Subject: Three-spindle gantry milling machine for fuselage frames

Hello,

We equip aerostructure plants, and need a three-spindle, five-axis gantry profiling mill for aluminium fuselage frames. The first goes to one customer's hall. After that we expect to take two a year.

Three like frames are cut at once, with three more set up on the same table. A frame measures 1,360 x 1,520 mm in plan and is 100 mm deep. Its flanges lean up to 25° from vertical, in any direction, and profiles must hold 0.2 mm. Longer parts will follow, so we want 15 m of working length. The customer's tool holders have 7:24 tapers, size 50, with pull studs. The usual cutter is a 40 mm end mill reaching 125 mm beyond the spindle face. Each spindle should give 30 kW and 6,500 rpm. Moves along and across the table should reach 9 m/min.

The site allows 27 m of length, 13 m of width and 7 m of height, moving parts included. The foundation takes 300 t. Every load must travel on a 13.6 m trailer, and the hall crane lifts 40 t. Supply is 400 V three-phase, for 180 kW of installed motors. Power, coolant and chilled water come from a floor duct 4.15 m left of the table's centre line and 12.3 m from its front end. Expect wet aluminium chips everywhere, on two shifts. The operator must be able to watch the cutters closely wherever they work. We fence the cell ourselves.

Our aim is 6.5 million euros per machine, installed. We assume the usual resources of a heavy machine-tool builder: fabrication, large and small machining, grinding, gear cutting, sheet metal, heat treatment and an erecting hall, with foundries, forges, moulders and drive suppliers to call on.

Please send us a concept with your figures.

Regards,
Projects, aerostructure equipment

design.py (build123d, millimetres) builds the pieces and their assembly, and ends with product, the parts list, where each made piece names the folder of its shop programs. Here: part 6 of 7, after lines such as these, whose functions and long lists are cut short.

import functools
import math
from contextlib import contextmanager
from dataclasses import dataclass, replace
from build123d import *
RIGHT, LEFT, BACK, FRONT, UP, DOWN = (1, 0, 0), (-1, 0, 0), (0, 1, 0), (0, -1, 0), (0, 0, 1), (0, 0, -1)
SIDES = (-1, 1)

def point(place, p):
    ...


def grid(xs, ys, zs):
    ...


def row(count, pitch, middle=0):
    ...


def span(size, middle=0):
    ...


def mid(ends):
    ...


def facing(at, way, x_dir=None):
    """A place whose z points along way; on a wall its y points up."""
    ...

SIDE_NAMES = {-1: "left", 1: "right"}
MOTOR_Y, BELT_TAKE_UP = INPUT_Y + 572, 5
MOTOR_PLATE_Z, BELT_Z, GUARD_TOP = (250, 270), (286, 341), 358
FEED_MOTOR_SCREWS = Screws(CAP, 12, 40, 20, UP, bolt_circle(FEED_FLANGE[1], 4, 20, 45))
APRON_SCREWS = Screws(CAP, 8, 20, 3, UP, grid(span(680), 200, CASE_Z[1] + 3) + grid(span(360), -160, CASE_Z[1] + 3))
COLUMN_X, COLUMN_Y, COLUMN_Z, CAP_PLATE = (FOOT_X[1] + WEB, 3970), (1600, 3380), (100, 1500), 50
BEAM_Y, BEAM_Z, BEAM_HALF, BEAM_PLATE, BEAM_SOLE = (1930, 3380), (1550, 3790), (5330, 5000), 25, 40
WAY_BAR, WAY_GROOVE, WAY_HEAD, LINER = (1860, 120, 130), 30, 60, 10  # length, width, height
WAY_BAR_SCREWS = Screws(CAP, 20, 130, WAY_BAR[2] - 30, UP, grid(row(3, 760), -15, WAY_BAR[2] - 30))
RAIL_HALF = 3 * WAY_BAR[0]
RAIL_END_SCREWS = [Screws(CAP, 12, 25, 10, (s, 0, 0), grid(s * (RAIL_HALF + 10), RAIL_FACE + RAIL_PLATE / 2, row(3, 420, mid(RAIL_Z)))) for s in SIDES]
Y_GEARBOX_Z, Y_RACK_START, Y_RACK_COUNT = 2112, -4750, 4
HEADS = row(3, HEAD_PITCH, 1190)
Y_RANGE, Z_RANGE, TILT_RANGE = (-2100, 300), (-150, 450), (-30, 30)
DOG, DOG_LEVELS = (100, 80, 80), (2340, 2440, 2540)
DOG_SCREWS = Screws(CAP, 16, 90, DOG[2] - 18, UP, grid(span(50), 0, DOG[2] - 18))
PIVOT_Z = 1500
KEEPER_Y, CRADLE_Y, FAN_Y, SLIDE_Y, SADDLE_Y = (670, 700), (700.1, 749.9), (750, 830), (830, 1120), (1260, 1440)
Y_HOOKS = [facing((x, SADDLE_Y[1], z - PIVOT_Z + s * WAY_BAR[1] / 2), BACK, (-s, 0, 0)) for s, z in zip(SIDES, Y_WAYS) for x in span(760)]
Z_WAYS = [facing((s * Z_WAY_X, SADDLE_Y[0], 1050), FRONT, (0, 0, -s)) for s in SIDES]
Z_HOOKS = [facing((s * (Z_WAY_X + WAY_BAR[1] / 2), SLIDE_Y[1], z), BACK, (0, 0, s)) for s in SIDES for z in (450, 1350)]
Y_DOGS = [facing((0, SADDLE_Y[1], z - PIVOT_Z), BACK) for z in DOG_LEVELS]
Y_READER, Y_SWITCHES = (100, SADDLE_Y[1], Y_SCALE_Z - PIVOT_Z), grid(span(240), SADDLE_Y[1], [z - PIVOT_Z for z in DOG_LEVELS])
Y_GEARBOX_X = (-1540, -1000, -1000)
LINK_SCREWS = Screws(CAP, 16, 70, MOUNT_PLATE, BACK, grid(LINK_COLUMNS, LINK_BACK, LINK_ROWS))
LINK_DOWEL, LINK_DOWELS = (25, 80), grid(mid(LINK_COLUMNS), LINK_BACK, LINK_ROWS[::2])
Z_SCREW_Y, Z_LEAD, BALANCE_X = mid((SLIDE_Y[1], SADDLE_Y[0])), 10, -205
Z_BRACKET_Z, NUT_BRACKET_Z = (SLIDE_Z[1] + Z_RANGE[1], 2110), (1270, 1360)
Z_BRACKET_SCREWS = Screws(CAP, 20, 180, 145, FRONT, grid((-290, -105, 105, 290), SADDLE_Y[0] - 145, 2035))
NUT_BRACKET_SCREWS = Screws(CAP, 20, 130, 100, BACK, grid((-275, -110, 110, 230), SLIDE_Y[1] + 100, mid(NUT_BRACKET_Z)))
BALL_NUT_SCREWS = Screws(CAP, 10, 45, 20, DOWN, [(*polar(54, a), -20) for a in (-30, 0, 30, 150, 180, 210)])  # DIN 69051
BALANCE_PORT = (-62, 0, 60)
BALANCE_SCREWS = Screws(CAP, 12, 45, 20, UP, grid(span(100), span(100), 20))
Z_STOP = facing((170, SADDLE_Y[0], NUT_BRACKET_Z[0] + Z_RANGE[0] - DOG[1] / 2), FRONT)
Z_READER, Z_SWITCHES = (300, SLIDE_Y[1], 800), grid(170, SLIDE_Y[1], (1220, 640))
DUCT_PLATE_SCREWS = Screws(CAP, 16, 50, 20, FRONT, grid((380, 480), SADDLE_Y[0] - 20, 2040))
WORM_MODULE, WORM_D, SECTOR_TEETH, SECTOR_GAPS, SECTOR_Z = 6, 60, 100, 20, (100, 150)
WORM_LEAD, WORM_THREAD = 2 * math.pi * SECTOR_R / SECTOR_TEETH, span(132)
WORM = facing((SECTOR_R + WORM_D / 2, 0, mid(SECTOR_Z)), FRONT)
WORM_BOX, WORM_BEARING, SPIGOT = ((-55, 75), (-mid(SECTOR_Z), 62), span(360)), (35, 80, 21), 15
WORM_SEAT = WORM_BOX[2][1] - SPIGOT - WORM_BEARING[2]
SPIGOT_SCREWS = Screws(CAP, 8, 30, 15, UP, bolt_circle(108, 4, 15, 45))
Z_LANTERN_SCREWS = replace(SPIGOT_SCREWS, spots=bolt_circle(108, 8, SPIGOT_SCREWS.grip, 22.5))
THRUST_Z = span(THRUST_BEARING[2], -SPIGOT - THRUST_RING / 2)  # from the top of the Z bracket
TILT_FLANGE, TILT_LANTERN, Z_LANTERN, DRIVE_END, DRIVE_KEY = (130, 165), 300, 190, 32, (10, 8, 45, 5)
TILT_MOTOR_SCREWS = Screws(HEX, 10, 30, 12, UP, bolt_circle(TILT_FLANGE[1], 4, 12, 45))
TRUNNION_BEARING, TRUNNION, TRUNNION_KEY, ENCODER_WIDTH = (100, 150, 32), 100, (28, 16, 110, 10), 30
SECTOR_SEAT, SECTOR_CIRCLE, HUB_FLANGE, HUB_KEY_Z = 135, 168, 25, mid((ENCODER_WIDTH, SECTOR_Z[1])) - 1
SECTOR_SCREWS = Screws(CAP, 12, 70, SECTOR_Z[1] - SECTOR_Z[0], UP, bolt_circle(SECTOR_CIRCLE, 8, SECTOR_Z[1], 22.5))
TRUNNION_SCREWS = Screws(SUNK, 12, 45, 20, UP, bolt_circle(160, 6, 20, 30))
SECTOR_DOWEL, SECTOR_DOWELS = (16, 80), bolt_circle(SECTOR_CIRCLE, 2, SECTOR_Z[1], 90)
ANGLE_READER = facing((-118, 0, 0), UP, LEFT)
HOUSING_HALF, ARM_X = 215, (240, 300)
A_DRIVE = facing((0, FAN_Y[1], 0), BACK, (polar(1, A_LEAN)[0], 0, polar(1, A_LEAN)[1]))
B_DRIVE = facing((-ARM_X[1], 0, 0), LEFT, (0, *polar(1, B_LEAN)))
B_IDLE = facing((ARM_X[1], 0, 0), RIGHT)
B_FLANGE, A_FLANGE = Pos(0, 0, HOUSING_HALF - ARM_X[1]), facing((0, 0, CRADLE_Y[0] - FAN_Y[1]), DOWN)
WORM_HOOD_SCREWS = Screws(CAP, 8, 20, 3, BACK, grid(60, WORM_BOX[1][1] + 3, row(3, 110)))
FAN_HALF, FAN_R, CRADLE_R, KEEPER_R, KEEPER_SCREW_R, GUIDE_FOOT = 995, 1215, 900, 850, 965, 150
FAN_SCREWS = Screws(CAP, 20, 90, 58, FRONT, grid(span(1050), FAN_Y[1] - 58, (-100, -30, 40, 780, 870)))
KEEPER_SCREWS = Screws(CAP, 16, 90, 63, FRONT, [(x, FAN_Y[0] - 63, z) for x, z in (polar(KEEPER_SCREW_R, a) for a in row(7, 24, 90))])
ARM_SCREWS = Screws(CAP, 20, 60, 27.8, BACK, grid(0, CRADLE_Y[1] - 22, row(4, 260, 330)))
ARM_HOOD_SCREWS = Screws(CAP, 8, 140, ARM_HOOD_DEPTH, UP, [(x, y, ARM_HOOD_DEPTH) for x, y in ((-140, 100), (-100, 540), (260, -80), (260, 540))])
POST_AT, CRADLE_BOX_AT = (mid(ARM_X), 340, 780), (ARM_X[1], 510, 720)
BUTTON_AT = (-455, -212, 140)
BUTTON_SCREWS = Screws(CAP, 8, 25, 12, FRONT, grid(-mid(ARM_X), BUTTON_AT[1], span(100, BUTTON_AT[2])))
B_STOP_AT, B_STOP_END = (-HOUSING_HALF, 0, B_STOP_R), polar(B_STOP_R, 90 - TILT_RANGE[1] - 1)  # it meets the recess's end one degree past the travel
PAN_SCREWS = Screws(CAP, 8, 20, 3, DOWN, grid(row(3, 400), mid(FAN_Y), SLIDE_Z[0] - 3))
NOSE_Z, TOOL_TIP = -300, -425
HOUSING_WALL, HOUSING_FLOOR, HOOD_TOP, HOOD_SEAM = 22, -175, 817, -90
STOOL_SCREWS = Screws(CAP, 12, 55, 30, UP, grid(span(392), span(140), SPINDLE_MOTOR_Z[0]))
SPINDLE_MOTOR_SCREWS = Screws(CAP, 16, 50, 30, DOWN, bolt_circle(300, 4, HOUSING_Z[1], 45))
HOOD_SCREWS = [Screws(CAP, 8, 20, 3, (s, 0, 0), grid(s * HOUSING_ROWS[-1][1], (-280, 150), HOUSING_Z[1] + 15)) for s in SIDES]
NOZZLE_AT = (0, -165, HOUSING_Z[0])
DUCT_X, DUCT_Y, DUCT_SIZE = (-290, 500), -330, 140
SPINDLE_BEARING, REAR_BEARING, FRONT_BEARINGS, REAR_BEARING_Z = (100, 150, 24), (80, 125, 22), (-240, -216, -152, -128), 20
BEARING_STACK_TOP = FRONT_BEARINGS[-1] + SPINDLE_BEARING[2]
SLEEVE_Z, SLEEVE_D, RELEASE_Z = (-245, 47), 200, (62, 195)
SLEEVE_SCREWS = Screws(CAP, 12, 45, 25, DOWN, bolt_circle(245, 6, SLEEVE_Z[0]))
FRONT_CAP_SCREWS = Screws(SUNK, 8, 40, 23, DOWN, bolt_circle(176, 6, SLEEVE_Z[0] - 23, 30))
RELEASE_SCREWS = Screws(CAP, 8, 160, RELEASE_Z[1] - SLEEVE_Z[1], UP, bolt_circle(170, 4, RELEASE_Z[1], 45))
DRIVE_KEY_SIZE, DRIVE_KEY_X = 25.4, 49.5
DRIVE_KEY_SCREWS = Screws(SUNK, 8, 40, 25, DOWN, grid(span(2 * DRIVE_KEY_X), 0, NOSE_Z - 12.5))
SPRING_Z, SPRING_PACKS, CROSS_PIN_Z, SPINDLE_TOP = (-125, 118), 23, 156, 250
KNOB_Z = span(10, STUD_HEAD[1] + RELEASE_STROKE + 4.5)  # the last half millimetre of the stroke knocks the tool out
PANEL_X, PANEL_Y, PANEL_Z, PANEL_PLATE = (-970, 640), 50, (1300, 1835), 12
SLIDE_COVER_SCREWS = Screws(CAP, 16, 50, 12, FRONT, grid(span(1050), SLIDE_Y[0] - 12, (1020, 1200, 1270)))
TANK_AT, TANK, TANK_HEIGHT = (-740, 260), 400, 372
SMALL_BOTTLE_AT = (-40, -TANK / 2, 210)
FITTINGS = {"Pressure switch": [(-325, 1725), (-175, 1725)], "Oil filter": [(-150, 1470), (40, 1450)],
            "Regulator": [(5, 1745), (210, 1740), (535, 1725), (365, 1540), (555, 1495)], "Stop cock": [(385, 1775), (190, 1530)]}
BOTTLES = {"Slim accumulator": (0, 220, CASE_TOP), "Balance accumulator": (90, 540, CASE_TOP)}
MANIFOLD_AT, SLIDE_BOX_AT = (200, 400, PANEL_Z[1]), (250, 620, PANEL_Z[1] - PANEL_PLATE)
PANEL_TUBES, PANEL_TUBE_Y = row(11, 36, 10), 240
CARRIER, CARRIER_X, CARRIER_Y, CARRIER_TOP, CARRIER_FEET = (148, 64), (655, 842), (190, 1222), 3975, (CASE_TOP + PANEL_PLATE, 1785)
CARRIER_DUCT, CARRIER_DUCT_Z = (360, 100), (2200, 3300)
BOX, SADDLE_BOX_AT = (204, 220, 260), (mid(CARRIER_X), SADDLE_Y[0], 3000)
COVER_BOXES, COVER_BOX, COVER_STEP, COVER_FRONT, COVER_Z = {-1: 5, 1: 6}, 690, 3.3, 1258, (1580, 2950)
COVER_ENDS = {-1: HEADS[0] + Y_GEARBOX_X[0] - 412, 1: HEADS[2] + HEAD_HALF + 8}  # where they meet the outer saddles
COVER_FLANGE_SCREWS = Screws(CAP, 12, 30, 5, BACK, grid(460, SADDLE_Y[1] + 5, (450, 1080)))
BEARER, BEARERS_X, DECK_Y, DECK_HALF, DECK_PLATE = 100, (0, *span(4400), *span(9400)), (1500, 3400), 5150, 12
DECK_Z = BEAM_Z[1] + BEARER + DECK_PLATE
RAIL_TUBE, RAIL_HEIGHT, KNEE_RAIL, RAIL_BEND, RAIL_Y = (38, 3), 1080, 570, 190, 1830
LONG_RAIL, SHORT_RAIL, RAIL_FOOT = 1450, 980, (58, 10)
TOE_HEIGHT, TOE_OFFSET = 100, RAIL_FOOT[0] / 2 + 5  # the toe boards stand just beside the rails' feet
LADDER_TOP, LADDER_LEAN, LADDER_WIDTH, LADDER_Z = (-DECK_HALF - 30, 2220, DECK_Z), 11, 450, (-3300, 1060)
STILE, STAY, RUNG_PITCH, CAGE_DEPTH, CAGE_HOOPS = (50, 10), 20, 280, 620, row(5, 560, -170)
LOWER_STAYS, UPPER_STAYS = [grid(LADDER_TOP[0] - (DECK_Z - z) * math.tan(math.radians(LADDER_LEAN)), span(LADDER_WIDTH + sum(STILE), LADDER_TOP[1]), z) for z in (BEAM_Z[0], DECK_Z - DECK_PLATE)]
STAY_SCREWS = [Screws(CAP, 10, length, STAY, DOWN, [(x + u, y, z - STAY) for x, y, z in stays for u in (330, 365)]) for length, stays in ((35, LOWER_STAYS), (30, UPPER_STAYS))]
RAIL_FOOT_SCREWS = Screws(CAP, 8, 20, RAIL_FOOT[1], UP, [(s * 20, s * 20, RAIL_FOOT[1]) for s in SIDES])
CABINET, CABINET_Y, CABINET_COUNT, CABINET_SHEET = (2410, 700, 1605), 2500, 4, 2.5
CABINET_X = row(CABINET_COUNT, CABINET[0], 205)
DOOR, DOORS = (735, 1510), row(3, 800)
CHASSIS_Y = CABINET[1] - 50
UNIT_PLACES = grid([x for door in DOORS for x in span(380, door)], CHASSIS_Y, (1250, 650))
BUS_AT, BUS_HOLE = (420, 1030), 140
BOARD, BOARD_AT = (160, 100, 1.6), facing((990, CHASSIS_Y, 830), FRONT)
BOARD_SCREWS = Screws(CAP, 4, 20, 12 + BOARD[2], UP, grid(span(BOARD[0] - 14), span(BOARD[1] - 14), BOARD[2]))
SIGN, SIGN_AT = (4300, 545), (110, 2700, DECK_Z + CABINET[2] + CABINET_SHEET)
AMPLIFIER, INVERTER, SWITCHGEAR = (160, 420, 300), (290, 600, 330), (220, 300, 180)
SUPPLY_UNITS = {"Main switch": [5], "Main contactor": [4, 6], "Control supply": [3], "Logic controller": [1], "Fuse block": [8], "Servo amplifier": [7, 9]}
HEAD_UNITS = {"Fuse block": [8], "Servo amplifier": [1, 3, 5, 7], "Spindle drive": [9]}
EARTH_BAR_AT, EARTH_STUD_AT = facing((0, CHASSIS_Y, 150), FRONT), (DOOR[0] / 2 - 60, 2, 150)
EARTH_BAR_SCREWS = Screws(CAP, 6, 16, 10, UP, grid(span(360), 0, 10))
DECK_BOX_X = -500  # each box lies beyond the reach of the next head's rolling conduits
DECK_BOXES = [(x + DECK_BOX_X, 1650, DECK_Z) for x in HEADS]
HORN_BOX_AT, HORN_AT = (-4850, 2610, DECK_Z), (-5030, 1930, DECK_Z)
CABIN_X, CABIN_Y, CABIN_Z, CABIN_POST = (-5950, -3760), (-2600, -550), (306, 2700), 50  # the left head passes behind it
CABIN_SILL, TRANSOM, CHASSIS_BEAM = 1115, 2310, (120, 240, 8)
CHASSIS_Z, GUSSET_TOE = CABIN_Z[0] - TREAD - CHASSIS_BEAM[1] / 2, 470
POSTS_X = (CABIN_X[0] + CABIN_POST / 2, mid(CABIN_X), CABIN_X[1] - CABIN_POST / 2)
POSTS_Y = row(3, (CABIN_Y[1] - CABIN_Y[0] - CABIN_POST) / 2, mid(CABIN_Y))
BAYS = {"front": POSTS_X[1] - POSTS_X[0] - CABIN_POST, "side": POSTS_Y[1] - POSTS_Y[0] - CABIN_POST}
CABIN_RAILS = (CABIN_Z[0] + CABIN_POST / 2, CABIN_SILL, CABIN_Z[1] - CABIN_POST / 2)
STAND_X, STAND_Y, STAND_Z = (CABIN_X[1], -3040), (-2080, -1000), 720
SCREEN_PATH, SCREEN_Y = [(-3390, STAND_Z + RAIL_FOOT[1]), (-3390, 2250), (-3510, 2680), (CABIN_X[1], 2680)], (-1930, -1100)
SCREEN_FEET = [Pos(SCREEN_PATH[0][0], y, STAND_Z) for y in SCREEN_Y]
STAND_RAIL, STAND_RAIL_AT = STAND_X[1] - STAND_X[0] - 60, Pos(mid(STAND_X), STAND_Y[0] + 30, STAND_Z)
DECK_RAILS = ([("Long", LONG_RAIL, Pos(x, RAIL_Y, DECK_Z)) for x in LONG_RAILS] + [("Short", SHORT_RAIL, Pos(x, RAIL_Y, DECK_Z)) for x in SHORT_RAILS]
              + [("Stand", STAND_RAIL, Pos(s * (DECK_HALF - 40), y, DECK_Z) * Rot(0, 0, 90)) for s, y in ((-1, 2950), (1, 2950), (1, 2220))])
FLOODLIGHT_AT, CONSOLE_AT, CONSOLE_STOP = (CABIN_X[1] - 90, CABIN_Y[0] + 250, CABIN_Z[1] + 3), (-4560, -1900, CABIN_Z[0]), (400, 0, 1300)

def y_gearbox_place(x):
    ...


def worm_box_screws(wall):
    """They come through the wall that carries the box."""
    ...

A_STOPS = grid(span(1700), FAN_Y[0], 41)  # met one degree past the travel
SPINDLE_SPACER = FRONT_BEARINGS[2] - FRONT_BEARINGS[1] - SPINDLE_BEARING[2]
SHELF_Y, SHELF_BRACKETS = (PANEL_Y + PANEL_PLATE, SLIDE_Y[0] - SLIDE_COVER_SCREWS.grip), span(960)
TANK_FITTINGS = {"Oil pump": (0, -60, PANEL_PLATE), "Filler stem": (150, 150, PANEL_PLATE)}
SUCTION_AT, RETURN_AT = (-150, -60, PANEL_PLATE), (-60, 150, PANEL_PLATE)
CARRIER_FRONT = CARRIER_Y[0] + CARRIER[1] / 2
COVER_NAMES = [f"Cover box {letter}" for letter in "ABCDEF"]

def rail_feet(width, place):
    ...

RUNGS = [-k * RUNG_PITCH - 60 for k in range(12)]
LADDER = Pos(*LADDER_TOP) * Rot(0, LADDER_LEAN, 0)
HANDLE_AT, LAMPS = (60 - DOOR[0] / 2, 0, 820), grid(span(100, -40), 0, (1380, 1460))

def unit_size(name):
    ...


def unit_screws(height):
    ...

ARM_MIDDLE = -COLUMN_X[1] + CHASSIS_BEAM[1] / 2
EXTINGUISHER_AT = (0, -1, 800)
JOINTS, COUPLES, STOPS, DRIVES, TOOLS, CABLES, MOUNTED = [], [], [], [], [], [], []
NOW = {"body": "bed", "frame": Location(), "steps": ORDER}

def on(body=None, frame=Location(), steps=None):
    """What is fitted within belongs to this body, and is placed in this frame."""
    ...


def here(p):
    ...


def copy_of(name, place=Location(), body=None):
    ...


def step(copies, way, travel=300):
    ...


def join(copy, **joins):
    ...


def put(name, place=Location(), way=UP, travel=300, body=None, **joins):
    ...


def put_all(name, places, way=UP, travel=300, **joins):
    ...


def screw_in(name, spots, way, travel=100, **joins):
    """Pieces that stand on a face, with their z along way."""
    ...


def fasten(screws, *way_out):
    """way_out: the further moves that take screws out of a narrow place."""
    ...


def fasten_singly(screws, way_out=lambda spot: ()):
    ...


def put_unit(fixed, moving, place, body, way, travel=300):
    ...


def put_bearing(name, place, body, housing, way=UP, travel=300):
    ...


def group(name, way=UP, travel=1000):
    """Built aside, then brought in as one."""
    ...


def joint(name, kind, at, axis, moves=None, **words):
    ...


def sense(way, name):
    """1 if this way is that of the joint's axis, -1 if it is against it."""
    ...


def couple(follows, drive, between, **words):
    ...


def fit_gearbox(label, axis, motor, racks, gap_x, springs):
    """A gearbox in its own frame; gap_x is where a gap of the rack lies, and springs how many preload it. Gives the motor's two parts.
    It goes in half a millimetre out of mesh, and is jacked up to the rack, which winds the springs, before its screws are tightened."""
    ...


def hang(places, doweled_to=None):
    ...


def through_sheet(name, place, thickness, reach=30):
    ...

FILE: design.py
def build_saddle(n, beam):
    with group(f"saddle {n}", FRONT):
        saddle = put("Saddle")
        put_all("Way liner", Y_HOOKS, BACK, glue=saddle)
        for place in Z_WAYS:
            with on(frame=place):
                put("Way bar")
                fasten(WAY_BAR_SCREWS)
        dogs = []
        for place in (Y_DOGS[n - 1], Z_STOP):
            with on(frame=place):
                dogs.append(put("Stop dog"))
                fasten(DOG_SCREWS)
        screw_in("Reading head", [Y_READER], BACK)
        screw_in("Limit switch", Y_SWITCHES[n - 1::3], BACK)
        put("Z scale", facing((Z_READER[0], SADDLE_Y[0], Z_READER[2] + mid(Z_RANGE)), FRONT), FRONT, glue=saddle)
        link = put("Drive link" if n > 1 else "Long drive link", way=BACK)
        fasten(LINK_SCREWS)
        screw_in("Link dowel", [(x, y - LINK_DOWEL[1], z) for x, y, z in LINK_DOWELS], BACK, press=[link, saddle])
        if n == len(HEADS):
            put("Cover flange", way=BACK)
            fasten(COVER_FLANGE_SCREWS)
    hang(Y_HOOKS[2:], saddle)
    hang(Y_HOOKS[:2])
    STOPS.extend({"joint": f"Y{n}", "at": end, "between": [dogs[0], stop]} for end, stop in zip(Y_RANGE, beam["Stop dog"][2 * n - 2:]))
    with on(frame=y_gearbox_place(Y_GEARBOX_X[n - 1])):
        motor = fit_gearbox(f"Y{n}", f"Y{n}", "Y motor", beam["Rack"], Y_RACK_START - HEADS[n - 1] - Y_GEARBOX_X[n - 1], springs=2)
    DRIVES.append({"joint": f"Y{n}", "by": motor, "rated": 27000, "peak": 54000, "speed": 170, "brake": True})
    return dogs[1]


def build_slide(n):
    with group(f"slide {n}", travel=2200):
        slide = put("Z slide")
        put_all("Way liner", Z_HOOKS, BACK, glue=slide)
        hang(Z_HOOKS)
        bracket = put("Nut bracket", way=BACK)
        fasten(NUT_BRACKET_SCREWS)
        with on(frame=Pos(0, Z_SCREW_Y, NUT_BRACKET_Z[0])):
            nut = put("Ball nut", way=DOWN)
            fasten(BALL_NUT_SCREWS)
        screw_in("Reading head", [Z_READER], BACK)
        screw_in("Limit switch", Z_SWITCHES, BACK)
    return slide, bracket, nut


def build_z_drive(n, nut):
    rotor = joint(f"Z{n} screw", "hinge", (0, Z_SCREW_Y, Z_BRACKET_Z[1] - 30), UP)
    bracket = put("Z bracket", way=FRONT)
    fasten(Z_BRACKET_SCREWS)
    with on(frame=Pos(0, Z_SCREW_Y, Z_BRACKET_Z[1])):
        screw = put("Ball screw", travel=1200, body=rotor)
        join(screw, press=put_bearing("Thrust bearing", Location(), rotor, bracket)[1])
        put("Screw lock nut", Pos(0, 0, THRUST_Z[1]), body=rotor)
        put_unit("Balance cylinder", "Balance rod", Pos(BALANCE_X, 0), f"slide {n}", UP, 800)
        fasten(BALANCE_SCREWS.at(Pos(BALANCE_X, 0)))
        put("Z lantern")
        fasten(Z_LANTERN_SCREWS)
        sleeve = put("Z coupling", Pos(0, 0, Z_LANTERN - 92), body=rotor, press=screw)
        with on(frame=facing((0, 0, Z_LANTERN), DOWN)):
            motor = put_unit("Z motor", "Z motor shaft", Location(), rotor, DOWN)
            fasten_singly(FEED_MOTOR_SCREWS)
    join(sleeve, press=motor[1])
    couple(rotor, f"Z{n}", (screw, nut), ratio=-360 / Z_LEAD, unit=True)
    DRIVES.append({"joint": f"Z{n}", "by": motor, "rated": 58000, "peak": 80000, "speed": 42, "brake": True})  # the balance cylinder lifts 50 kN besides
    return bracket


def build_worm_drive(axis, moving, trunnion_copy, box):
    """Sector, worm and motor, in the frame of the drive."""
    put("Reading head", ANGLE_READER, travel=30)
    with on(moving):
        put("Encoder ring")
        put("Trunnion key", Pos(0, 0, HUB_KEY_Z), RIGHT, 30)
        hub = put("Sector hub", press=trunnion_copy)
        sector = put("Worm sector")
        fasten(SECTOR_SCREWS)
        screw_in("Sector dowel", [(x, y, SECTOR_Z[0] - HUB_FLANGE) for x, y, _ in SECTOR_DOWELS], UP, press=[sector, hub])
        put("Lock nut", Pos(0, 0, SECTOR_Z[1]))
    with on(frame=WORM):
        rotor = joint(f"{axis} worm", "hinge", (0, 0, WORM_SEAT), UP)
        worm = put("Worm", travel=350, body=rotor)
        NOW["steps"][-1].update(lead=WORM_LEAD, at=here((0, 0, 0)))
        for name, way in (("Worm cap", DOWN), ("Tilt lantern", UP)):
            with on(frame=facing((0, 0, 0), way)):
                join(worm, press=put_bearing("Worm bearing", Pos(0, 0, WORM_SEAT), rotor, box)[1])
                if way == UP:
                    put("Worm key", Pos(0, 0, WORM_BOX[2][1] + TILT_LANTERN - 89), RIGHT, 20, rotor)
                put(name, Pos(0, 0, WORM_BOX[2][1]), travel=260 if way == UP else 30)
                fasten(SPIGOT_SCREWS.at(Pos(0, 0, WORM_BOX[2][1])))
        with on(frame=Pos(0, 0, WORM_BOX[2][1] + TILT_LANTERN)):
            sleeve = put("Tilt coupling", Pos(0, 0, -60), body=rotor, press=worm)
            motor = put_unit("Tilt motor", "Tilt motor shaft", Location(), rotor, UP)
            fasten_singly(TILT_MOTOR_SCREWS, lambda spot: [(2 * spot[0], 0, 0), (0, 600, 0)])
    join(sleeve, press=motor[1])
    couple(rotor, axis, (worm, sector), ratio=sense(UP, axis) * SECTOR_TEETH)
    DRIVES.append({"joint": axis, "by": motor, "rated": 6000, "peak": 12000, "speed": 8.7, "brake": True})


def build_cartridge(n):
    rotor = joint(f"S{n}", "hinge", (0, 0, FRONT_BEARINGS[1]), UP, f"spindle {n}")
    with group(f"cartridge {n}", DOWN):
        sleeve = put("Spindle sleeve")
        with group(f"spindle shaft {n}", DOWN):
            shaft = put("Spindle shaft", body=rotor)
            for z in FRONT_BEARINGS:  # the outer rings are a push fit in the sleeve, and the front cap clamps them
                if z == FRONT_BEARINGS[2]:
                    put("Inner spacer", Pos(0, 0, z - SPINDLE_SPACER), travel=500, body=rotor)
                    put("Outer spacer", Pos(0, 0, z - SPINDLE_SPACER), travel=500)
                join(shaft, press=put_bearing("Spindle bearing", Pos(0, 0, z), rotor, sleeve, travel=500)[1])
            put("Lock nut", Pos(0, 0, BEARING_STACK_TOP), travel=500, body=rotor)
        put("Front cap", way=DOWN)
        fasten(FRONT_CAP_SCREWS)
        join(shaft, press=put_bearing("Rear bearing", Pos(0, 0, REAR_BEARING_Z), rotor, sleeve)[1])
        put("Rear cap")
        with on(rotor):
            put_all("Drive key", grid(span(2 * DRIVE_KEY_X), 0, NOSE_Z), DOWN)
            fasten(DRIVE_KEY_SCREWS)
            with group(f"drawbar {n}", DOWN):
                put("Gripper jaw")
                put("Jaw pin", facing((0, -13, mid(KNOB_Z)), BACK), BACK, press=put("Drawbar", way=LEFT))
                tool = put("Tool holder", way=LEFT)
                put("Gripper jaw", Rot(0, 0, 180), LEFT)
            put("Disc springs", travel=400)
            head = put("Drawbar head")
            collar = put("Drawbar collar")
            put("Cross pin", facing((-60, 0, CROSS_PIN_Z), RIGHT), RIGHT, press=[head, collar])
        put("Release cylinder")
        fasten(RELEASE_SCREWS)
        put("Spindle hub", Pos(0, 0, SPINDLE_TOP), body=rotor, press=shaft)
        put("Spider", Pos(0, 0, SPINDLE_TOP), body=rotor)
    fasten(SLEEVE_SCREWS)
    with group(f"spindle motor {n}"):
        put("Motor stool")
        motor = put_unit("Spindle motor", "Spindle motor shaft", Location(), rotor, UP)
        fasten(SPINDLE_MOTOR_SCREWS)
        put("Motor hub", facing((0, 0, SPINDLE_TOP + 27), DOWN) * Rot(0, 0, 45), DOWN, body=rotor, press=motor[1])
    fasten(STOOL_SCREWS)
    DRIVES.append({"joint": f"S{n}", "by": motor, "rated": 235, "peak": 350, "speed": 43200})
    TOOLS.append({"on": tool, "at": here((0, 0, TOOL_TIP)), "payload_kg": 25})


def build_housing(n):
    put("Spindle housing")
    build_cartridge(n)
    screw_in("Coolant nozzle", [NOZZLE_AT], DOWN)
    screw_in("Stop post", [B_STOP_AT], LEFT)
    with group(f"motor hood {n}"):
        hood = put("Motor hood")
        put("Hood back", way=BACK, weld=hood)
        lid = put("Hood lid", weld=hood)
        ends = [facing((x, DUCT_Y, HOOD_TOP + 3 + DUCT_SIZE / 2), RIGHT) for x in (DUCT_X[0] - 3, DUCT_X[1])]
        put_all("Duct cap", ends, weld=put("Terminal duct", ends[0] * Pos(0, 0, 3), weld=lid))
    for screws in HOOD_SCREWS:
        fasten(screws)
    trunnions = []
    for name, drive in (("Drive trunnion", B_DRIVE), ("Idle trunnion", B_IDLE)):
        with on(frame=drive):
            trunnions.append(put(name))
            fasten(TRUNNION_SCREWS.at(B_FLANGE))
    return trunnions


def build_cradle(n):
    housing = joint(f"B{n}", "hinge", (0, 0, 0), RIGHT, f"housing {n}", range=TILT_RANGE)
    with on(housing):
        trunnions = build_housing(n)
    for side, drive, journal in zip(SIDES, (B_DRIVE, B_IDLE), trunnions):
        with group(f"{SIDE_NAMES[side]} yoke arm {n}", (side, 0, 0)):
            arm = put(f"{SIDE_NAMES[side].title()} yoke arm")
            with on(frame=drive):
                put("Trunnion seal", Pos(0, 0, -55), DOWN, press=arm)
                if side < 0:
                    box = put("Worm box", WORM)
                    fasten(worm_box_screws(ARM_X[1] - ARM_X[0]))
        with on(frame=drive):
            join(journal, press=put_bearing("Trunnion bearing", Pos(0, 0, -TRUNNION_BEARING[2]), housing, arm)[1])
    with on(frame=B_IDLE):
        put("Lock nut", body=housing)
        put("Arm hood")
        fasten(ARM_HOOD_SCREWS)
    with on(frame=B_DRIVE):
        build_worm_drive(f"B{n}", housing, trunnions[0], box)
        with group(f"worm hood {n}"):
            put("Worm hood lid", weld=put("Worm hood rim"))
        fasten(WORM_HOOD_SCREWS.at(WORM))
    screw_in("Lifting post", [POST_AT], UP)
    put("Button bracket", way=FRONT)
    fasten(BUTTON_SCREWS)
    with on(frame=facing(BUTTON_AT, FRONT)):
        put("Button box")
        put("Stop button", Pos(35, -25, 80))
    with group(f"cradle plate {n}", BACK):
        put("Cradle plate")
        journal = put("Cradle trunnion", A_DRIVE, FRONT, 400)
        fasten(TRUNNION_SCREWS.at(A_DRIVE * A_FLANGE))
    for x in span(2 * mid(ARM_X)):
        fasten(ARM_SCREWS.at(Pos(x, 0)))
    return journal


def build_fan(n):
    cradle = joint(f"A{n}", "hinge", (0, 0, 0), BACK, f"cradle {n}", range=TILT_RANGE)
    with group(f"tilting head {n}", FRONT):
        fan = put("Fan plate")
        screw_in("Stop pin", A_STOPS, FRONT)
        with on(frame=A_DRIVE):
            box = put("Worm box", WORM)
            fasten(worm_box_screws(FAN_Y[1] - FAN_Y[0]))
            seats = (FAN_Y[0] - FAN_Y[1], -TRUNNION_BEARING[2])
            cones = [put_bearing("Trunnion bearing", Pos(0, 0, z), cradle, fan, way)[1] for z, way in zip(seats, (DOWN, UP))]
        with on(cradle), group(f"cradle {n}", FRONT):
            journal = build_cradle(n)
        join(journal, press=cones)
        with on(frame=A_DRIVE):
            build_worm_drive(f"A{n}", cradle, journal, box)
    fasten_singly(FAN_SCREWS, lambda spot: [(0, -25, 0), (0, 0, 5000)] if spot[2] > GUIDE_FOOT else [(0, -1500, 0)])
    put("Arc guide")
    put("Arc keeper")
    fasten(KEEPER_SCREWS, (0, -40, 0), (0, 0, 5000))
    with on(cradle):
        screw_in("Terminal box", [CRADLE_BOX_AT], RIGHT)
    put("Slide pan", way=DOWN, travel=30)
    fasten(PAN_SCREWS)


def build_upper_housing(n):
    with group(f"upper housing {n}"):
        cover = put("Slide cover")
        brackets = put_all("Shelf bracket", grid(SHELF_BRACKETS, 0, 0), FRONT, weld=cover)
        shelf = put("Shelf", weld=[cover, *brackets])
        panel = put("Valve panel", way=FRONT, weld=[shelf, *brackets])
        lower = put("Lower carrier shelf", way=RIGHT, weld=[panel, brackets[1]])
        case = put("Valve case", weld=shelf)
        frame = put("Window frame", way=FRONT, weld=case)
        put("Window header", way=BACK, weld=frame)
        put("Case back", way=BACK, weld=case)
        upper = put("Upper carrier shelf", weld=case)
        for name, x, seat in zip(("Hose carrier", "Cable carrier"), CARRIER_X, (upper, lower)):
            put(name, Pos(x, 0), travel=900, weld=seat)
        with on(frame=Pos(*TANK_AT, PANEL_Z[1])):
            put("Tank lid", Pos(0, 0, TANK_HEIGHT), weld=put("Oil tank", weld=shelf))
            for name, spot in TANK_FITTINGS.items():
                put(name, Pos(0, 0, TANK_HEIGHT) * Pos(*spot))
            screw_in("Small accumulator", [SMALL_BOTTLE_AT], FRONT)
        put("Case window", way=BACK, travel=700, glue=frame)
        screw_in("Manifold", [MANIFOLD_AT], UP, 40)
        screw_in("Terminal box", [SLIDE_BOX_AT], DOWN)
        for name, spot in BOTTLES.items():
            through_sheet(name, Pos(*spot), 3, 350)
        for name, spots in FITTINGS.items():
            screw_in(name, [(x, PANEL_Y, z) for x, z in spots], FRONT)
    fasten_singly(SLIDE_COVER_SCREWS, lambda spot: [(0, -250, 0), (spot[0] / 4, 0, 0), (0, -1500, 0)])


def build_head(n, lower_stop):
    with on(f"saddle {n}"):
        with on(joint(f"Z{n}", "slide", (0, SLIDE_Y[1], 900), UP, f"slide {n}", range=Z_RANGE)):
            slide, nut_bracket, nut = build_slide(n)
        upper_stop = build_z_drive(n, nut)
        STOPS.extend({"joint": f"Z{n}", "at": end, "between": pair} for end, pair in zip(Z_RANGE, ([nut_bracket, lower_stop], [slide, upper_stop])))
        with group(f"carrier duct {n}", FRONT):
            plate = put("Duct plate")
            put("Carrier duct", Pos(mid(CARRIER_X), SADDLE_Y[0] - DUCT_PLATE_SCREWS.grip - CARRIER_DUCT[1] / 2, CARRIER_DUCT_Z[0]), FRONT, weld=plate)
            screw_in("Terminal box", [SADDLE_BOX_AT], BACK)
        fasten(DUCT_PLATE_SCREWS)
        with on(f"slide {n}"):
            build_fan(n)
            build_upper_housing(n)


def fit_covers():
    for side, n in ((-1, 1), (1, len(HEADS))):
        first, last, gaps = COVER_ENDS[side] + side * COVER_BOX / 2, side * (RAIL_HALF - COVER_BOX / 2), COVER_BOXES[side] - 1
        carrier, boxes = f"saddle {n}", []
        for k, name in enumerate(COVER_NAMES[-COVER_BOXES[side]:]):
            x = first + (last - first) * k / gaps
            if 0 < k < gaps:
                with on(carrier):
                    carrier = joint(f"{SIDE_NAMES[side]} cover {k}", "slide", (x, COVER_FRONT, mid(COVER_Z)), LEFT, range=[v / gaps for v in Y_RANGE])
            boxes.append(copy_of(name, Pos(x, 0, mid(COVER_Z)), carrier if k < gaps else "gantry"))
        step(boxes, (side, 0, 0), 3200)
        put("Crossrail end", Pos(side * (RAIL_HALF + 5), 0), (side, 0, 0), weld=boxes[-1])
        fasten(RAIL_END_SCREWS[side > 0])
        if side > 0:
            join(boxes[0], weld="Cover flange-1")
        else:
            with on(f"saddle {n}", Pos(HEADS[0], 0, PIVOT_Z) * y_gearbox_place(Y_GEARBOX_X[0])):
                put("Apron", travel=130, weld=boxes[0])
                fasten(APRON_SCREWS)


def fit_rail_foot(place):
    foot = put("Rail foot", place)
    fasten(RAIL_FOOT_SCREWS.at(place))
    return foot


def fit_handrail(kind, width, place):
    feet = [fit_rail_foot(foot) for foot in rail_feet(width, place)]
    with on(frame=place):
        rail = put(f"{kind} handrail", Pos(0, 0, RAIL_FOOT[1]), weld=feet)
        put(f"{kind} knee rail", facing(((RAIL_TUBE[0] - width) / 2, 0, KNEE_RAIL), RIGHT), FRONT, 60, weld=rail)


def fit_walkway(beam):
    bearers = put_all("Deck bearer", [facing((x, DECK_Y[0] + 30, BEAM_Z[1] + BEARER / 2), BACK) for x in BEARERS_X], weld=beam["top"])
    deck = put("Walkway", weld=bearers)
    put("Walkway fascia", way=DOWN, weld=deck)
    for rail in DECK_RAILS:
        fit_handrail(*rail)
    put_all("Toe board", grid(span(DECK_HALF), RAIL_Y - TOE_OFFSET, DECK_Z), weld=deck)
    put_all("End toe board", [place * Pos(0, TOE_OFFSET) for kind, _, place in DECK_RAILS if kind == "Stand"], weld=deck)
    with on(frame=LADDER), group("ladder", LEFT):
        stiles = put_all("Ladder stile", grid(0, span(LADDER_WIDTH), 0))
        put_all("Ladder rung", [facing((0, (STILE[1] - LADDER_WIDTH) / 2, z), BACK) for z in RUNGS], LEFT, weld=stiles)
        hoops = put_all("Cage hoop", grid(0, 0, CAGE_HOOPS), LEFT, weld=stiles)
        put_all("Cage bar", [*grid(-340, span(LADDER_WIDTH + STILE[1] - 6), 0), Pos(3 - CAGE_DEPTH, 0) * Rot(0, 0, 90)], travel=2400, weld=hoops)
    for stays, screws in zip((LOWER_STAYS, UPPER_STAYS), STAY_SCREWS):
        for spot, stile in zip(stays, stiles):
            put("Ladder stay", Pos(*spot), DOWN, 20, weld=stile)
        fasten(screws)
    screw_in("Deck box", [*DECK_BOXES, HORN_BOX_AT], UP)
    screw_in("Horn", [HORN_AT], UP)
    return deck


def fit_cabinets(deck):
    roofs = []
    for n, x in enumerate(CABINET_X):
        with on(frame=Pos(x, CABINET_Y, DECK_Z)):
            shell = put("Cabinet shell", weld=deck)
            put("Chassis plate", way=FRONT, weld=shell)
            for s in SIDES:
                name = "Bus grommet" if 0 <= n + s < CABINET_COUNT else "Blind grommet"
                screw_in(name, [(s * (CABINET[0] / 2 - 1 - CABINET_SHEET), *BUS_AT)], (-s, 0, 0), glue=shell)
            front = put("Cabinet front", weld=shell)
            roofs.append(put("Cabinet roof", weld=[shell, front]))
            for name, numbers in (HEAD_UNITS if n else SUPPLY_UNITS).items():
                for number in numbers:
                    with on(frame=facing(UNIT_PLACES[number], FRONT)):
                        put(name, travel=CABINET[1])
                        fasten(unit_screws(unit_size(name)[1]))
            with on(frame=EARTH_BAR_AT):
                put("Earth bar", travel=CABINET[1])
                fasten(EARTH_BAR_SCREWS)
            with on(frame=BOARD_AT):
                put_all("Board spacer", [(u, v, 0) for u, v, _ in BOARD_SCREWS.spots], travel=CABINET[1])
                put("Relay board", Pos(0, 0, 12), travel=CABINET[1])
                fasten(BOARD_SCREWS.at(Pos(0, 0, 12)), (0, 0, CABINET[1] + 200), (0, 2 * CABINET[2], 0))
            for k, middle in enumerate(DOORS):
                with on(frame=Pos(middle, 0)), group(f"door {3 * n + k + 1}", FRONT, 300):
                    leaf = put("Cabinet door" if n or k else "Lamp door")
                    screw_in("Hinge", grid(DOOR[0] / 2 + 4, 0, span(1100, CABINET[2] / 2)), FRONT, weld=[leaf, front])
                    screw_in("Earth stud", [EARTH_STUD_AT], BACK, weld=leaf)
                    for name, spot in [("Door handle", HANDLE_AT)] + [("Pilot lamp", s) for s in LAMPS if not (n or k)]:
                        through_sheet(name, facing(spot, FRONT), 2)
    with on(frame=Pos(*SIGN_AT)):
        posts = [put("Sign post", Pos(x, 22), weld=roofs[1 + (x > 0)]) for x in row(4, 1250)]
        put("Signboard", way=FRONT, weld=posts)


def erect_cabin(column):
    arm = put("Cabin arm", facing((ARM_MIDDLE, COLUMN_Y[0], CHASSIS_Z), FRONT), FRONT, weld=column["wall"])
    put("Cabin gusset", Pos(ARM_MIDDLE + CHASSIS_BEAM[1] / 2 - 12, 0), LEFT, weld=[arm, column["wall"]])
    rows = row(3, (CABIN_Y[1] - CABIN_Y[0] - CHASSIS_BEAM[0]) / 2, mid(CABIN_Y))
    joists = [put("Cabin joist" if k else "Front joist", facing((CABIN_X[0], y, CHASSIS_Z), RIGHT), weld=arm) for k, y in enumerate(rows)]
    floor = put("Cabin floor", weld=joists)
    corners = [(x, y) for x in POSTS_X for y in POSTS_Y if x != POSTS_X[1] or y in (POSTS_Y[0], POSTS_Y[-1])]
    posts = dict(zip(corners, put_all("Cabin post", [(x, y, CABIN_Z[0]) for x, y in corners])))
    bays = [("front", (a, y), (b, y), way) for y, way in ((POSTS_Y[0], FRONT), (POSTS_Y[-1], BACK)) for a, b in zip(POSTS_X, POSTS_X[1:])]
    bays += [("side", (x, a), (x, b), way) for x, way in ((POSTS_X[0], LEFT), (POSTS_X[-1], RIGHT)) for a, b in zip(POSTS_Y, POSTS_Y[1:])]
    doorway, to_stand, glazing, panels, eaves = 1, 7, [], [], []
    for k, (bay, a, b, way) in enumerate(bays):
        place = Pos((a[0] + b[0]) / 2, (a[1] + b[1]) / 2) * Rot(0, 0, 90 * (bay == "side"))
        levels = {doorway: (TRANSOM, CABIN_RAILS[2]), to_stand: CABIN_RAILS[2:]}.get(k, CABIN_RAILS)
        rails = put_all(f"Cabin {bay} rail", [place * facing((-BAYS[bay] / 2, 0, z), RIGHT) for z in levels], way, weld=[posts[a], posts[b]])
        eaves.append(rails[-1])
        if len(rails) == 3:
            join(rails[0], weld=floor)
            panels.append((put(f"Cabin {bay} panel", place, way, 60, weld=rails[:2]), place))
        if len(rails) > 1:
            glazing.append(("Transom" if k == doorway else f"Cabin {bay}", place, way, rails[-2:]))
    for k, (name, place, way, rails) in enumerate(glazing, 1):
        with group(f"window {k}", way, 60):
            glass, channel = put(f"{name} pane", place), copy_of(f"{name} gasket", place)
            NOW["steps"].append({"put": [channel], "in_place": "wound"})
        join(channel, glue=[glass, *rails])
    stand = put("Stand floor", weld=put_all("Stand bracket", grid(0, span(900, mid(STAND_Y)), 0), weld=arm))
    fit_handrail("Stand", STAND_RAIL, STAND_RAIL_AT)
    put("End toe board", STAND_RAIL_AT * Pos(0, TOE_OFFSET), weld=stand)
    clamps = []
    for y, foot, turn in zip(SCREEN_Y, SCREEN_FEET, (0, 180)):
        frame = put("Screen frame", Pos(0, y), weld=fit_rail_foot(foot))
        clamps.append(put("Screen clamp", Pos(SCREEN_PATH[0][0], y, SCREEN_PATH[0][1] + 82.5) * Rot(0, 0, turn), FRONT if turn else BACK, weld=frame))
    put("Screen glass", travel=2400, glue=clamps)  # the clamps squeeze it through rubber pads
    with on(frame=Pos(*CONSOLE_AT)), group("console", travel=2600):  # the cabin's furniture is screwed down by its own feet
        console = put_unit("Control console", "Console keys", Location(), None, UP)[0]
        join(console, rests=floor)
        put("Position display", rests=console)
        screw_in("Stop button", [CONSOLE_STOP], FRONT)
    desk = put("Cabin desk", Pos(CABIN_X[0] + 90, CABIN_Y[0] + 70, CABIN_Z[0]), travel=2600, rests=floor)
    put("Teleprinter", Pos(-5560, CABIN_Y[0] + 380, CABIN_Z[0] + 780), travel=2600, rests=desk)
    put("Cabin roof", weld=eaves)
    through_sheet("Extinguisher", panels[0][1] * facing(EXTINGUISHER_AT, FRONT), 2)
    through_sheet("Floodlight", Pos(*FLOODLIGHT_AT), 3)


# ---------------------------------------------------------------- Cables and hoses

POWER, SIGNAL, EARTH, HOSE, TAN, CONDUIT = "black rubber", "#6d7172 plastic", "#8fae2b plastic", "#23211f rubber", "#a8957f rubber", "#cfcabc plastic"


def cable(d, finish, *route, bend=None):
    """Straight runs between the corners of the route, joined by bends; a body's name says what carries the corners after it,
    and a corner's fourth number is its own radius."""
    corners, radii, body = [], [], NOW["body"]
    for item in route:
        if isinstance(item, str):
            body = item
        else:
            x, y, z, *own = item
            corners.append((body, Vector(here((x, y, z)))))
            radii.append(own[0] if own else bend or 5 * d)
    legs = [b[1] - a[1] for a, b in zip(corners, corners[1:])]
    room = [leg.length * (0.95 if k in (0, len(legs) - 1) else 0.49) for k, leg in enumerate(legs)]
    ways = [leg.normalized() for leg in legs]
    stations = [(*corners[0], ways[0])]
    for k, (body, at) in enumerate(corners[1:-1]):
        reach = min(radii[k + 1] * math.tan(math.radians(ways[k].get_angle(ways[k + 1])) / 2), *room[k:k + 2])
        stations += [(body, at - ways[k] * reach, ways[k])] * (reach > 1) + [(body, at + ways[k + 1] * reach, ways[k + 1])]
    stations.append((*corners[-1], ways[-1]))
    CABLES.append({"d": d, "finish": finish, "through": [[body, [round(v, 1) for v in at], [round(v, 3) for v in way]] for body, at, way in stations]})

def wire_saddle(n):
    saddle, slide = f"saddle {n}", f"slide {n}"
    x, _, z = SADDLE_BOX_AT
    left, bottom, deck = x - BOX[0] / 2, z - BOX[1] / 2, DECK_Z - PIVOT_Z
    for d, y, inset in ((90, 1600, 0), (50, 1710, 100)):
        cable(d, CONDUIT, saddle, (left, 1380 + inset * 0.8, z - inset / 2), (400, 1380 + inset * 0.8, z - inset / 2), (50, y, z - inset), (inset - 1200, y, z - inset),
              "gantry", (inset - 1200, y, deck + 55), (DECK_BOX_X - BOX[0] / 2, y, deck + 55), bend=275)
    motor_x, motor_y, motor_z = point(y_gearbox_place(Y_GEARBOX_X[n - 1]), (0, MOTOR_Y + 140, MOTOR_PLATE_Z[0] - 430))
    cable(20, POWER, saddle, (670, 1400, bottom), (670, 1400, 2200), (motor_x, 1400, 2200), (motor_x, motor_y, 2000), (motor_x, motor_y, motor_z))
    cable(20, POWER, saddle, (670, 1320, bottom), (670, 1320, 2730), (400, 1320, 2730), (250, 1075, 2730), (45, 1075, 2730))
    behind, level = SADDLE_Y[1] + LINER / 2, DOG_LEVELS[n - 1] - PIVOT_Z
    for k, ends in enumerate(([(-120, level + 15)], [(110, Y_READER[2] + 25)], [(180, level), (135, level)])):
        cable(6, SIGNAL, saddle, *[(u, behind, v) for u, v in [(700 + 10 * k, bottom), (700 + 10 * k, 2160 - 10 * k), (ends[0][0], 2160 - 10 * k), *ends]])
    rear, crown = CARRIER_Y[1] - CARRIER[1] / 2, CARRIER_TOP - CARRIER[1] / 2
    over_arch = lambda u: [slide, (u, rear, crown), (u, CARRIER_FRONT, crown)]
    for d, finish, u, y, z in ((40, POWER, CARRIER_X[1] - 55, 600, 1640), (24, SIGNAL, CARRIER_X[1] - 10, 680, 1620)):
        cable(d, finish, saddle, (u, 1460, bottom), (u, 1460, 1850), (u, rear, 1850), *over_arch(u), (u, CARRIER_FRONT, z), (u, y, z), (SLIDE_BOX_AT[0] + BOX[0] / 2, y, z), bend=480)
    u = CARRIER_X[0] + 20
    port = Vector(BALANCE_X, Z_SCREW_Y, Z_BRACKET_Z[1]) + BALANCE_PORT
    cable(20, HOSE, saddle, port, (-350, rear, port.Z), (-350, rear, 3060), (200, rear, 3060), (500, rear, 3060), (500, rear, 2080), (u, rear, 2080),
          *over_arch(u), (u, CARRIER_FRONT, 2200), (u, 900, 2200), (170, 900, 1900), (170, MANIFOLD_AT[1] + 60, 1900), bend=480)


def wire_slide(n):
    slide, cradle = f"slide {n}", f"cradle {n}"
    (left, right), (front, _), bottom = span(BOX[0], SLIDE_BOX_AT[0]), span(BOX[1], SLIDE_BOX_AT[1]), SLIDE_BOX_AT[2] - BOX[2]
    into_slide = lambda x, z, y: [slide, (x, 700, bottom), (x, 700, z), (x, y, z)]
    a_motor, a_reader = A_DRIVE * WORM * Pos(0, 0, 1000), A_DRIVE * ANGLE_READER
    cable(16, POWER, *into_slide(230, 1130, FAN_Y[1] + mid(SECTOR_Z)), point(a_motor, (225, 0, 0)), point(a_motor, (116, 0, 0)))
    cable(6, SIGNAL, *into_slide(274, 1130, 1050), (274, 1050, 600), point(a_reader, (0, 0, 220)), point(a_reader, (0, 0, 50)))
    for x, hole_x, (u, y, z), reach in ((250, 222, Z_SWITCHES[0], -15), (243, 230, Z_SWITCHES[1], 15), (262, 238, Z_READER, 25)):
        cable(6, SIGNAL, *into_slide(x, 1130, 1010), (hole_x, 1010, 1000), (hole_x, y + 35, 1000), (u, y + 35, z + 4 * reach), (u, y + 35, z + reach))
    pump = Pos(*TANK_AT, PANEL_Z[1] + TANK_HEIGHT) * Pos(*TANK_FITTINGS["Oil pump"])
    cable(12, POWER, slide, (left, 620, 1700), (TANK_AT[0], 620, 1700), (TANK_AT[0], 620, 2200), point(pump, (95, 300, 220)), point(pump, (95, 40, 220)))
    cable(10, SIGNAL, slide, (300, front, 1700), (300, 400, 1700), (530, 400, 1700), (530, 400, 2000), (MANIFOLD_AT[0] - 15, 400, 2000))
    for k, (x, z) in enumerate(FITTINGS["Pressure switch"]):
        cable(6, SIGNAL, slide, (left, 530 + 10 * k, 1760), (x - 80, 530 + 10 * k, 1760), (x - 80, 100, 1270), (x - 80, 15, 1270), (x - 80, 15, z), (x - 52, 15, z))
    box_bottom = CRADLE_BOX_AT[2] - BOX[1] / 2
    for k in range(2):
        cable(45, TAN, slide, (right - 40 - 70 * k, 560, bottom), (right - 40 - 70 * k, 560 - 90 * k, 1430), (740, 330 - 60 * k, 1560), (900, 330 - 60 * k, 500), (900, 330 - 60 * k, 10),
              cradle, (500 - 60 * k, 560 - 90 * k, 10), (500 - 60 * k, 560 - 90 * k, box_bottom), bend=200)
    b_motor = B_DRIVE * WORM * Pos(0, 0, 700)
    cable(45, TAN, slide, (left, 580, 1630), (-400, 450, 1600), (-620, 300, 1560), (-640, 300, 1200), (-850, 300, 450), (-850, 300, 10),
          cradle, (-540, 330, 10), (-540, 330, 900), point(b_motor, (102, 0, 0)), bend=160)


def pipe_slide(n):
    slide, level = f"slide {n}", 1900
    front, back = span(120, MANIFOLD_AT[1])
    lid = Pos(*TANK_AT, PANEL_Z[1] + TANK_HEIGHT)
    pump, suction, drain = [lid * Pos(*spot) for spot in (TANK_FITTINGS["Oil pump"], SUCTION_AT, RETURN_AT)]
    port = lambda x: [(x, 800, level), (x, back, level)]
    cable(20, HOSE, slide, *[point(suction, (0, 0, z)) for z in (30 - TANK_HEIGHT, 62)])
    cable(16, HOSE, slide, point(pump, (-150, 62, 125)), point(pump, (-150, 600, 125)), *port(-150))
    cable(20, HOSE, slide, *[point(drain, p) for p in ((0, 0, 60 - TANK_HEIGHT), (0, 0, 80), (0, 390, 80))], *port(-90), bend=70)
    x, y, z = BOTTLES["Balance accumulator"]
    cable(16, HOSE, slide, (x + 410, y, z + 200), (x + 480, y, z + 200), (x + 480, 800, z + 100), *port(100))
    u, v, _ = BOTTLES["Slim accumulator"]
    cable(8, HOSE, slide, (u - 465, v, z + 78), (u - 505, v, z + 78), (u - 505, y, z + 200), (x - 410, y, z + 200))
    x, y, z = point(Pos(*TANK_AT, PANEL_Z[1]) * facing(SMALL_BOTTLE_AT, FRONT), (205, 0, 70))
    cable(10, HOSE, slide, (x, y, z), (x + 85, y, z), (x + 85, 800, z), *port(-30))
    for u, (x, z) in zip(PANEL_TUBES, sorted(spot for spots in FITTINGS.values() for spot in spots)):  # inlet and outlet lie in one sleeve
        low = min(z, 1700) - 60
        cable(10, HOSE, slide, (x, PANEL_Y + 15, z), (x, 130, z), (x, PANEL_TUBE_Y, low), (u, PANEL_TUBE_Y, low), (u, PANEL_TUBE_Y, level), (u, front, level))
    y = MANIFOLD_AT[1] + 30
    cable(10, HOSE, slide, (MANIFOLD_AT[0] + 20, y, level), (525, y, level), (525, y, 1660), (240, y, 1660), (240, SLIDE_BOX_AT[1] - BOX[1] / 2, 1660))


def wire_cradle(n):
    cradle, housing = f"cradle {n}", f"housing {n}"
    _, y, z = CRADLE_BOX_AT
    duct_floor, duct_back = HOOD_TOP + 3, DUCT_Y + DUCT_SIZE / 2
    for x in row(3, 38, 440):
        cable(36, TAN, cradle, (x + 42, y - BOX[0] / 2, z), (x + 42, 60, z), (x + 55, 60, 25), housing, (x + 55, DUCT_Y, 25), (x, DUCT_Y, duct_floor), bend=190)
    for d, finish, x in ((36, POWER, 0), (12, SIGNAL, 50), (16, HOSE, 85), (16, HOSE, 115)):
        cable(d, finish, housing, (x, duct_back, 890), (x, -155, 890))
    for d, finish, x in ((10, HOSE, -7), (6, SIGNAL, 7)):
        cable(d, finish, housing, (x - 90, duct_back, 890), (x - 90, -210, 890), (x - 90, -210, 700), (x, -230, 450), (x, -230, 130), (x, 2 - SLEEVE_D / 2, 130))
    cable(10, HOSE, housing, (-90, duct_back, 920), (-90, -198, 920), (-90, -198, 700), (20, -225, 450), (20, -225, 100), *[Vector(NOZZLE_AT) + (0, 0, rise) for rise in (160, 15)])
    round_yoke = lambda u, v, low: [cradle, (430, v - 50, z + BOX[1] / 2), (430, v - 50, 880), (270, v, 810), (170, v + 40, 800), (-170, v + 40, 800), (u, v, 820), (u, v, low)]
    (x, y, button_z), reader = BUTTON_AT, B_DRIVE * ANGLE_READER
    cable(10, SIGNAL, *round_yoke(-ARM_X[1] - 7, 650, -195), (-ARM_X[1] - 7, y - 40, -195), (x, y - 40, -195), (x, y - 40, button_z - 77))
    cable(6, SIGNAL, *round_yoke(-ARM_X[1] - 7, 630, -180), (-ARM_X[1] - 7, -150, -180), point(reader, (100, 0, 7)), point(reader, (36, 0, 7)))


def terminal(cabinet, number, size, across=0, top=False):
    """Where a cable leaves a unit of a cabinet: down from its terminal strip, or up from its top."""
    x, y, z = UNIT_PLACES[number]
    return Vector(CABINET_X[cabinet] + x + across, CABINET_Y + (y - 150 if top else y - size[2] - 10), DECK_Z + z + (size[1] / 2 if top else 20 - size[1] / 2))


def wire_cabinets():
    under_deck, bus_y, bus_z = BEAM_Z[1] + BEARER / 2, CABINET_Y + BUS_AT[0], DECK_Z + BUS_AT[1]
    level = lambda p, z: (p.X, p.Y, z)

    def jumper(d, finish, a, b, z):
        cable(d, finish, a, level(a, DECK_Z + z), level(b, DECK_Z + z), b)

    for n, (x, y, z) in enumerate(DECK_BOXES, 1):
        for k, number in enumerate(HEAD_UNITS["Servo amplifier"] + HEAD_UNITS["Spindle drive"]):
            start, u = terminal(n, number, AMPLIFIER if k < 4 else INVERTER), x + 34 * (k - 2)
            cable(20 if k < 4 else 28, POWER, start, level(start, under_deck), (start.X, 2550, under_deck), (u, 2000, under_deck), (u, y + 55, under_deck - 50), (u, y + 55, z))
    switch, contactors = SUPPLY_UNITS["Main switch"][0], SUPPLY_UNITS["Main contactor"]
    supply, logic = SUPPLY_UNITS["Control supply"][0], SUPPLY_UNITS["Logic controller"][0]
    cable(50, POWER, terminal(0, switch, SWITCHGEAR, top=True), terminal(0, contactors[0], SWITCHGEAR))
    jumper(50, POWER, *[terminal(0, number, SWITCHGEAR, top=True) for number in contactors], 1560)
    jumper(12, POWER, terminal(0, switch, SWITCHGEAR, -70, True), terminal(0, supply, SWITCHGEAR, top=True), 900)
    jumper(12, SIGNAL, terminal(0, supply, SWITCHGEAR, -70, True), terminal(0, logic, SWITCHGEAR, 70, True), 900)
    fuses = HEAD_UNITS["Fuse block"][0]
    jumper(50, POWER, terminal(0, contactors[1], SWITCHGEAR), terminal(0, fuses, SWITCHGEAR, 60), 960)
    beside = lambda n, side, reach: Vector(CABINET_X[n] + side * (SWITCHGEAR[0] / 2 + reach), CABINET_Y - SWITCHGEAR[2] / 2, DECK_Z) + UNIT_PLACES[fuses]
    for n in range(1, CABINET_COUNT):
        through_walls = grid(span(200, CABINET_X[n] - CABINET[0] / 2), bus_y, bus_z + 10)
        cable(50, POWER, beside(n - 1, 1, 0), beside(n - 1, 1, 100), *through_walls, beside(n, -1, 100), beside(n, -1, 0))
    for n in range(CABINET_COUNT):
        units = HEAD_UNITS if n else SUPPLY_UNITS
        for k, number in enumerate(units["Servo amplifier"]):
            jumper(16, POWER, terminal(n, fuses, SWITCHGEAR, 20 * k - 80), terminal(n, number, AMPLIFIER, top=True), 1050 - 20 * k)
        for number in units.get("Spindle drive", []):
            cable(28, POWER, terminal(n, fuses, SWITCHGEAR, 40), terminal(n, number, INVERTER, 40, True))
        board = Pos(CABINET_X[n], CABINET_Y, DECK_Z) * BOARD_AT
        inlet, outlet = [Vector(point(board, (0, s * 44, 20))) for s in (1, -1)]
        start, lane = terminal(0, logic, SWITCHGEAR, -20 * n, True), bus_y - 24 + 16 * n
        cable(12, SIGNAL, start, (start.X, lane, bus_z - 40), (inlet.X, lane, bus_z - 40), (inlet.X, inlet.Y, bus_z - 40), inlet)
        for k, number in enumerate(units["Servo amplifier"] + units.get("Spindle drive", [])):
            jumper(6, SIGNAL, outlet + (20 * k - 50, 0, 0), terminal(n, number, AMPLIFIER if k < 4 else INVERTER, 50), 200 + 20 * k)


def earth_cabinets():
    cabinets = [Pos(x, CABINET_Y, DECK_Z) for x in CABINET_X]
    on_bar = lambda cabinet, u, reach: [point(cabinet * EARTH_BAR_AT, (u, 0, z)) for z in (EARTH_BAR_SCREWS.grip, reach)]
    inlet, reach, level = terminal(0, SUPPLY_UNITS["Main switch"][0], SWITCHGEAR, 70), CHASSIS_Y - BUS_AT[0] + 45, DECK_Z + BUS_AT[1]
    cable(16, EARTH, *on_bar(cabinets[0], inlet.X - CABINET_X[0], SWITCHGEAR[2] + 10), inlet)
    for left, right in zip(cabinets, cabinets[1:]):
        start, end = on_bar(left, 20, reach), on_bar(right, -20, reach)
        cable(16, EARTH, *start, (*start[1][:2], level), (*end[1][:2], level), *end[::-1])
    for cabinet in cabinets:
        for x, u in zip(DOORS, (-150, 100, 150)):
            cable(6, EARTH, *on_bar(cabinet, u, 100), *[point(cabinet * Pos(x, y), EARTH_STUD_AT) for y in (200, 16)])
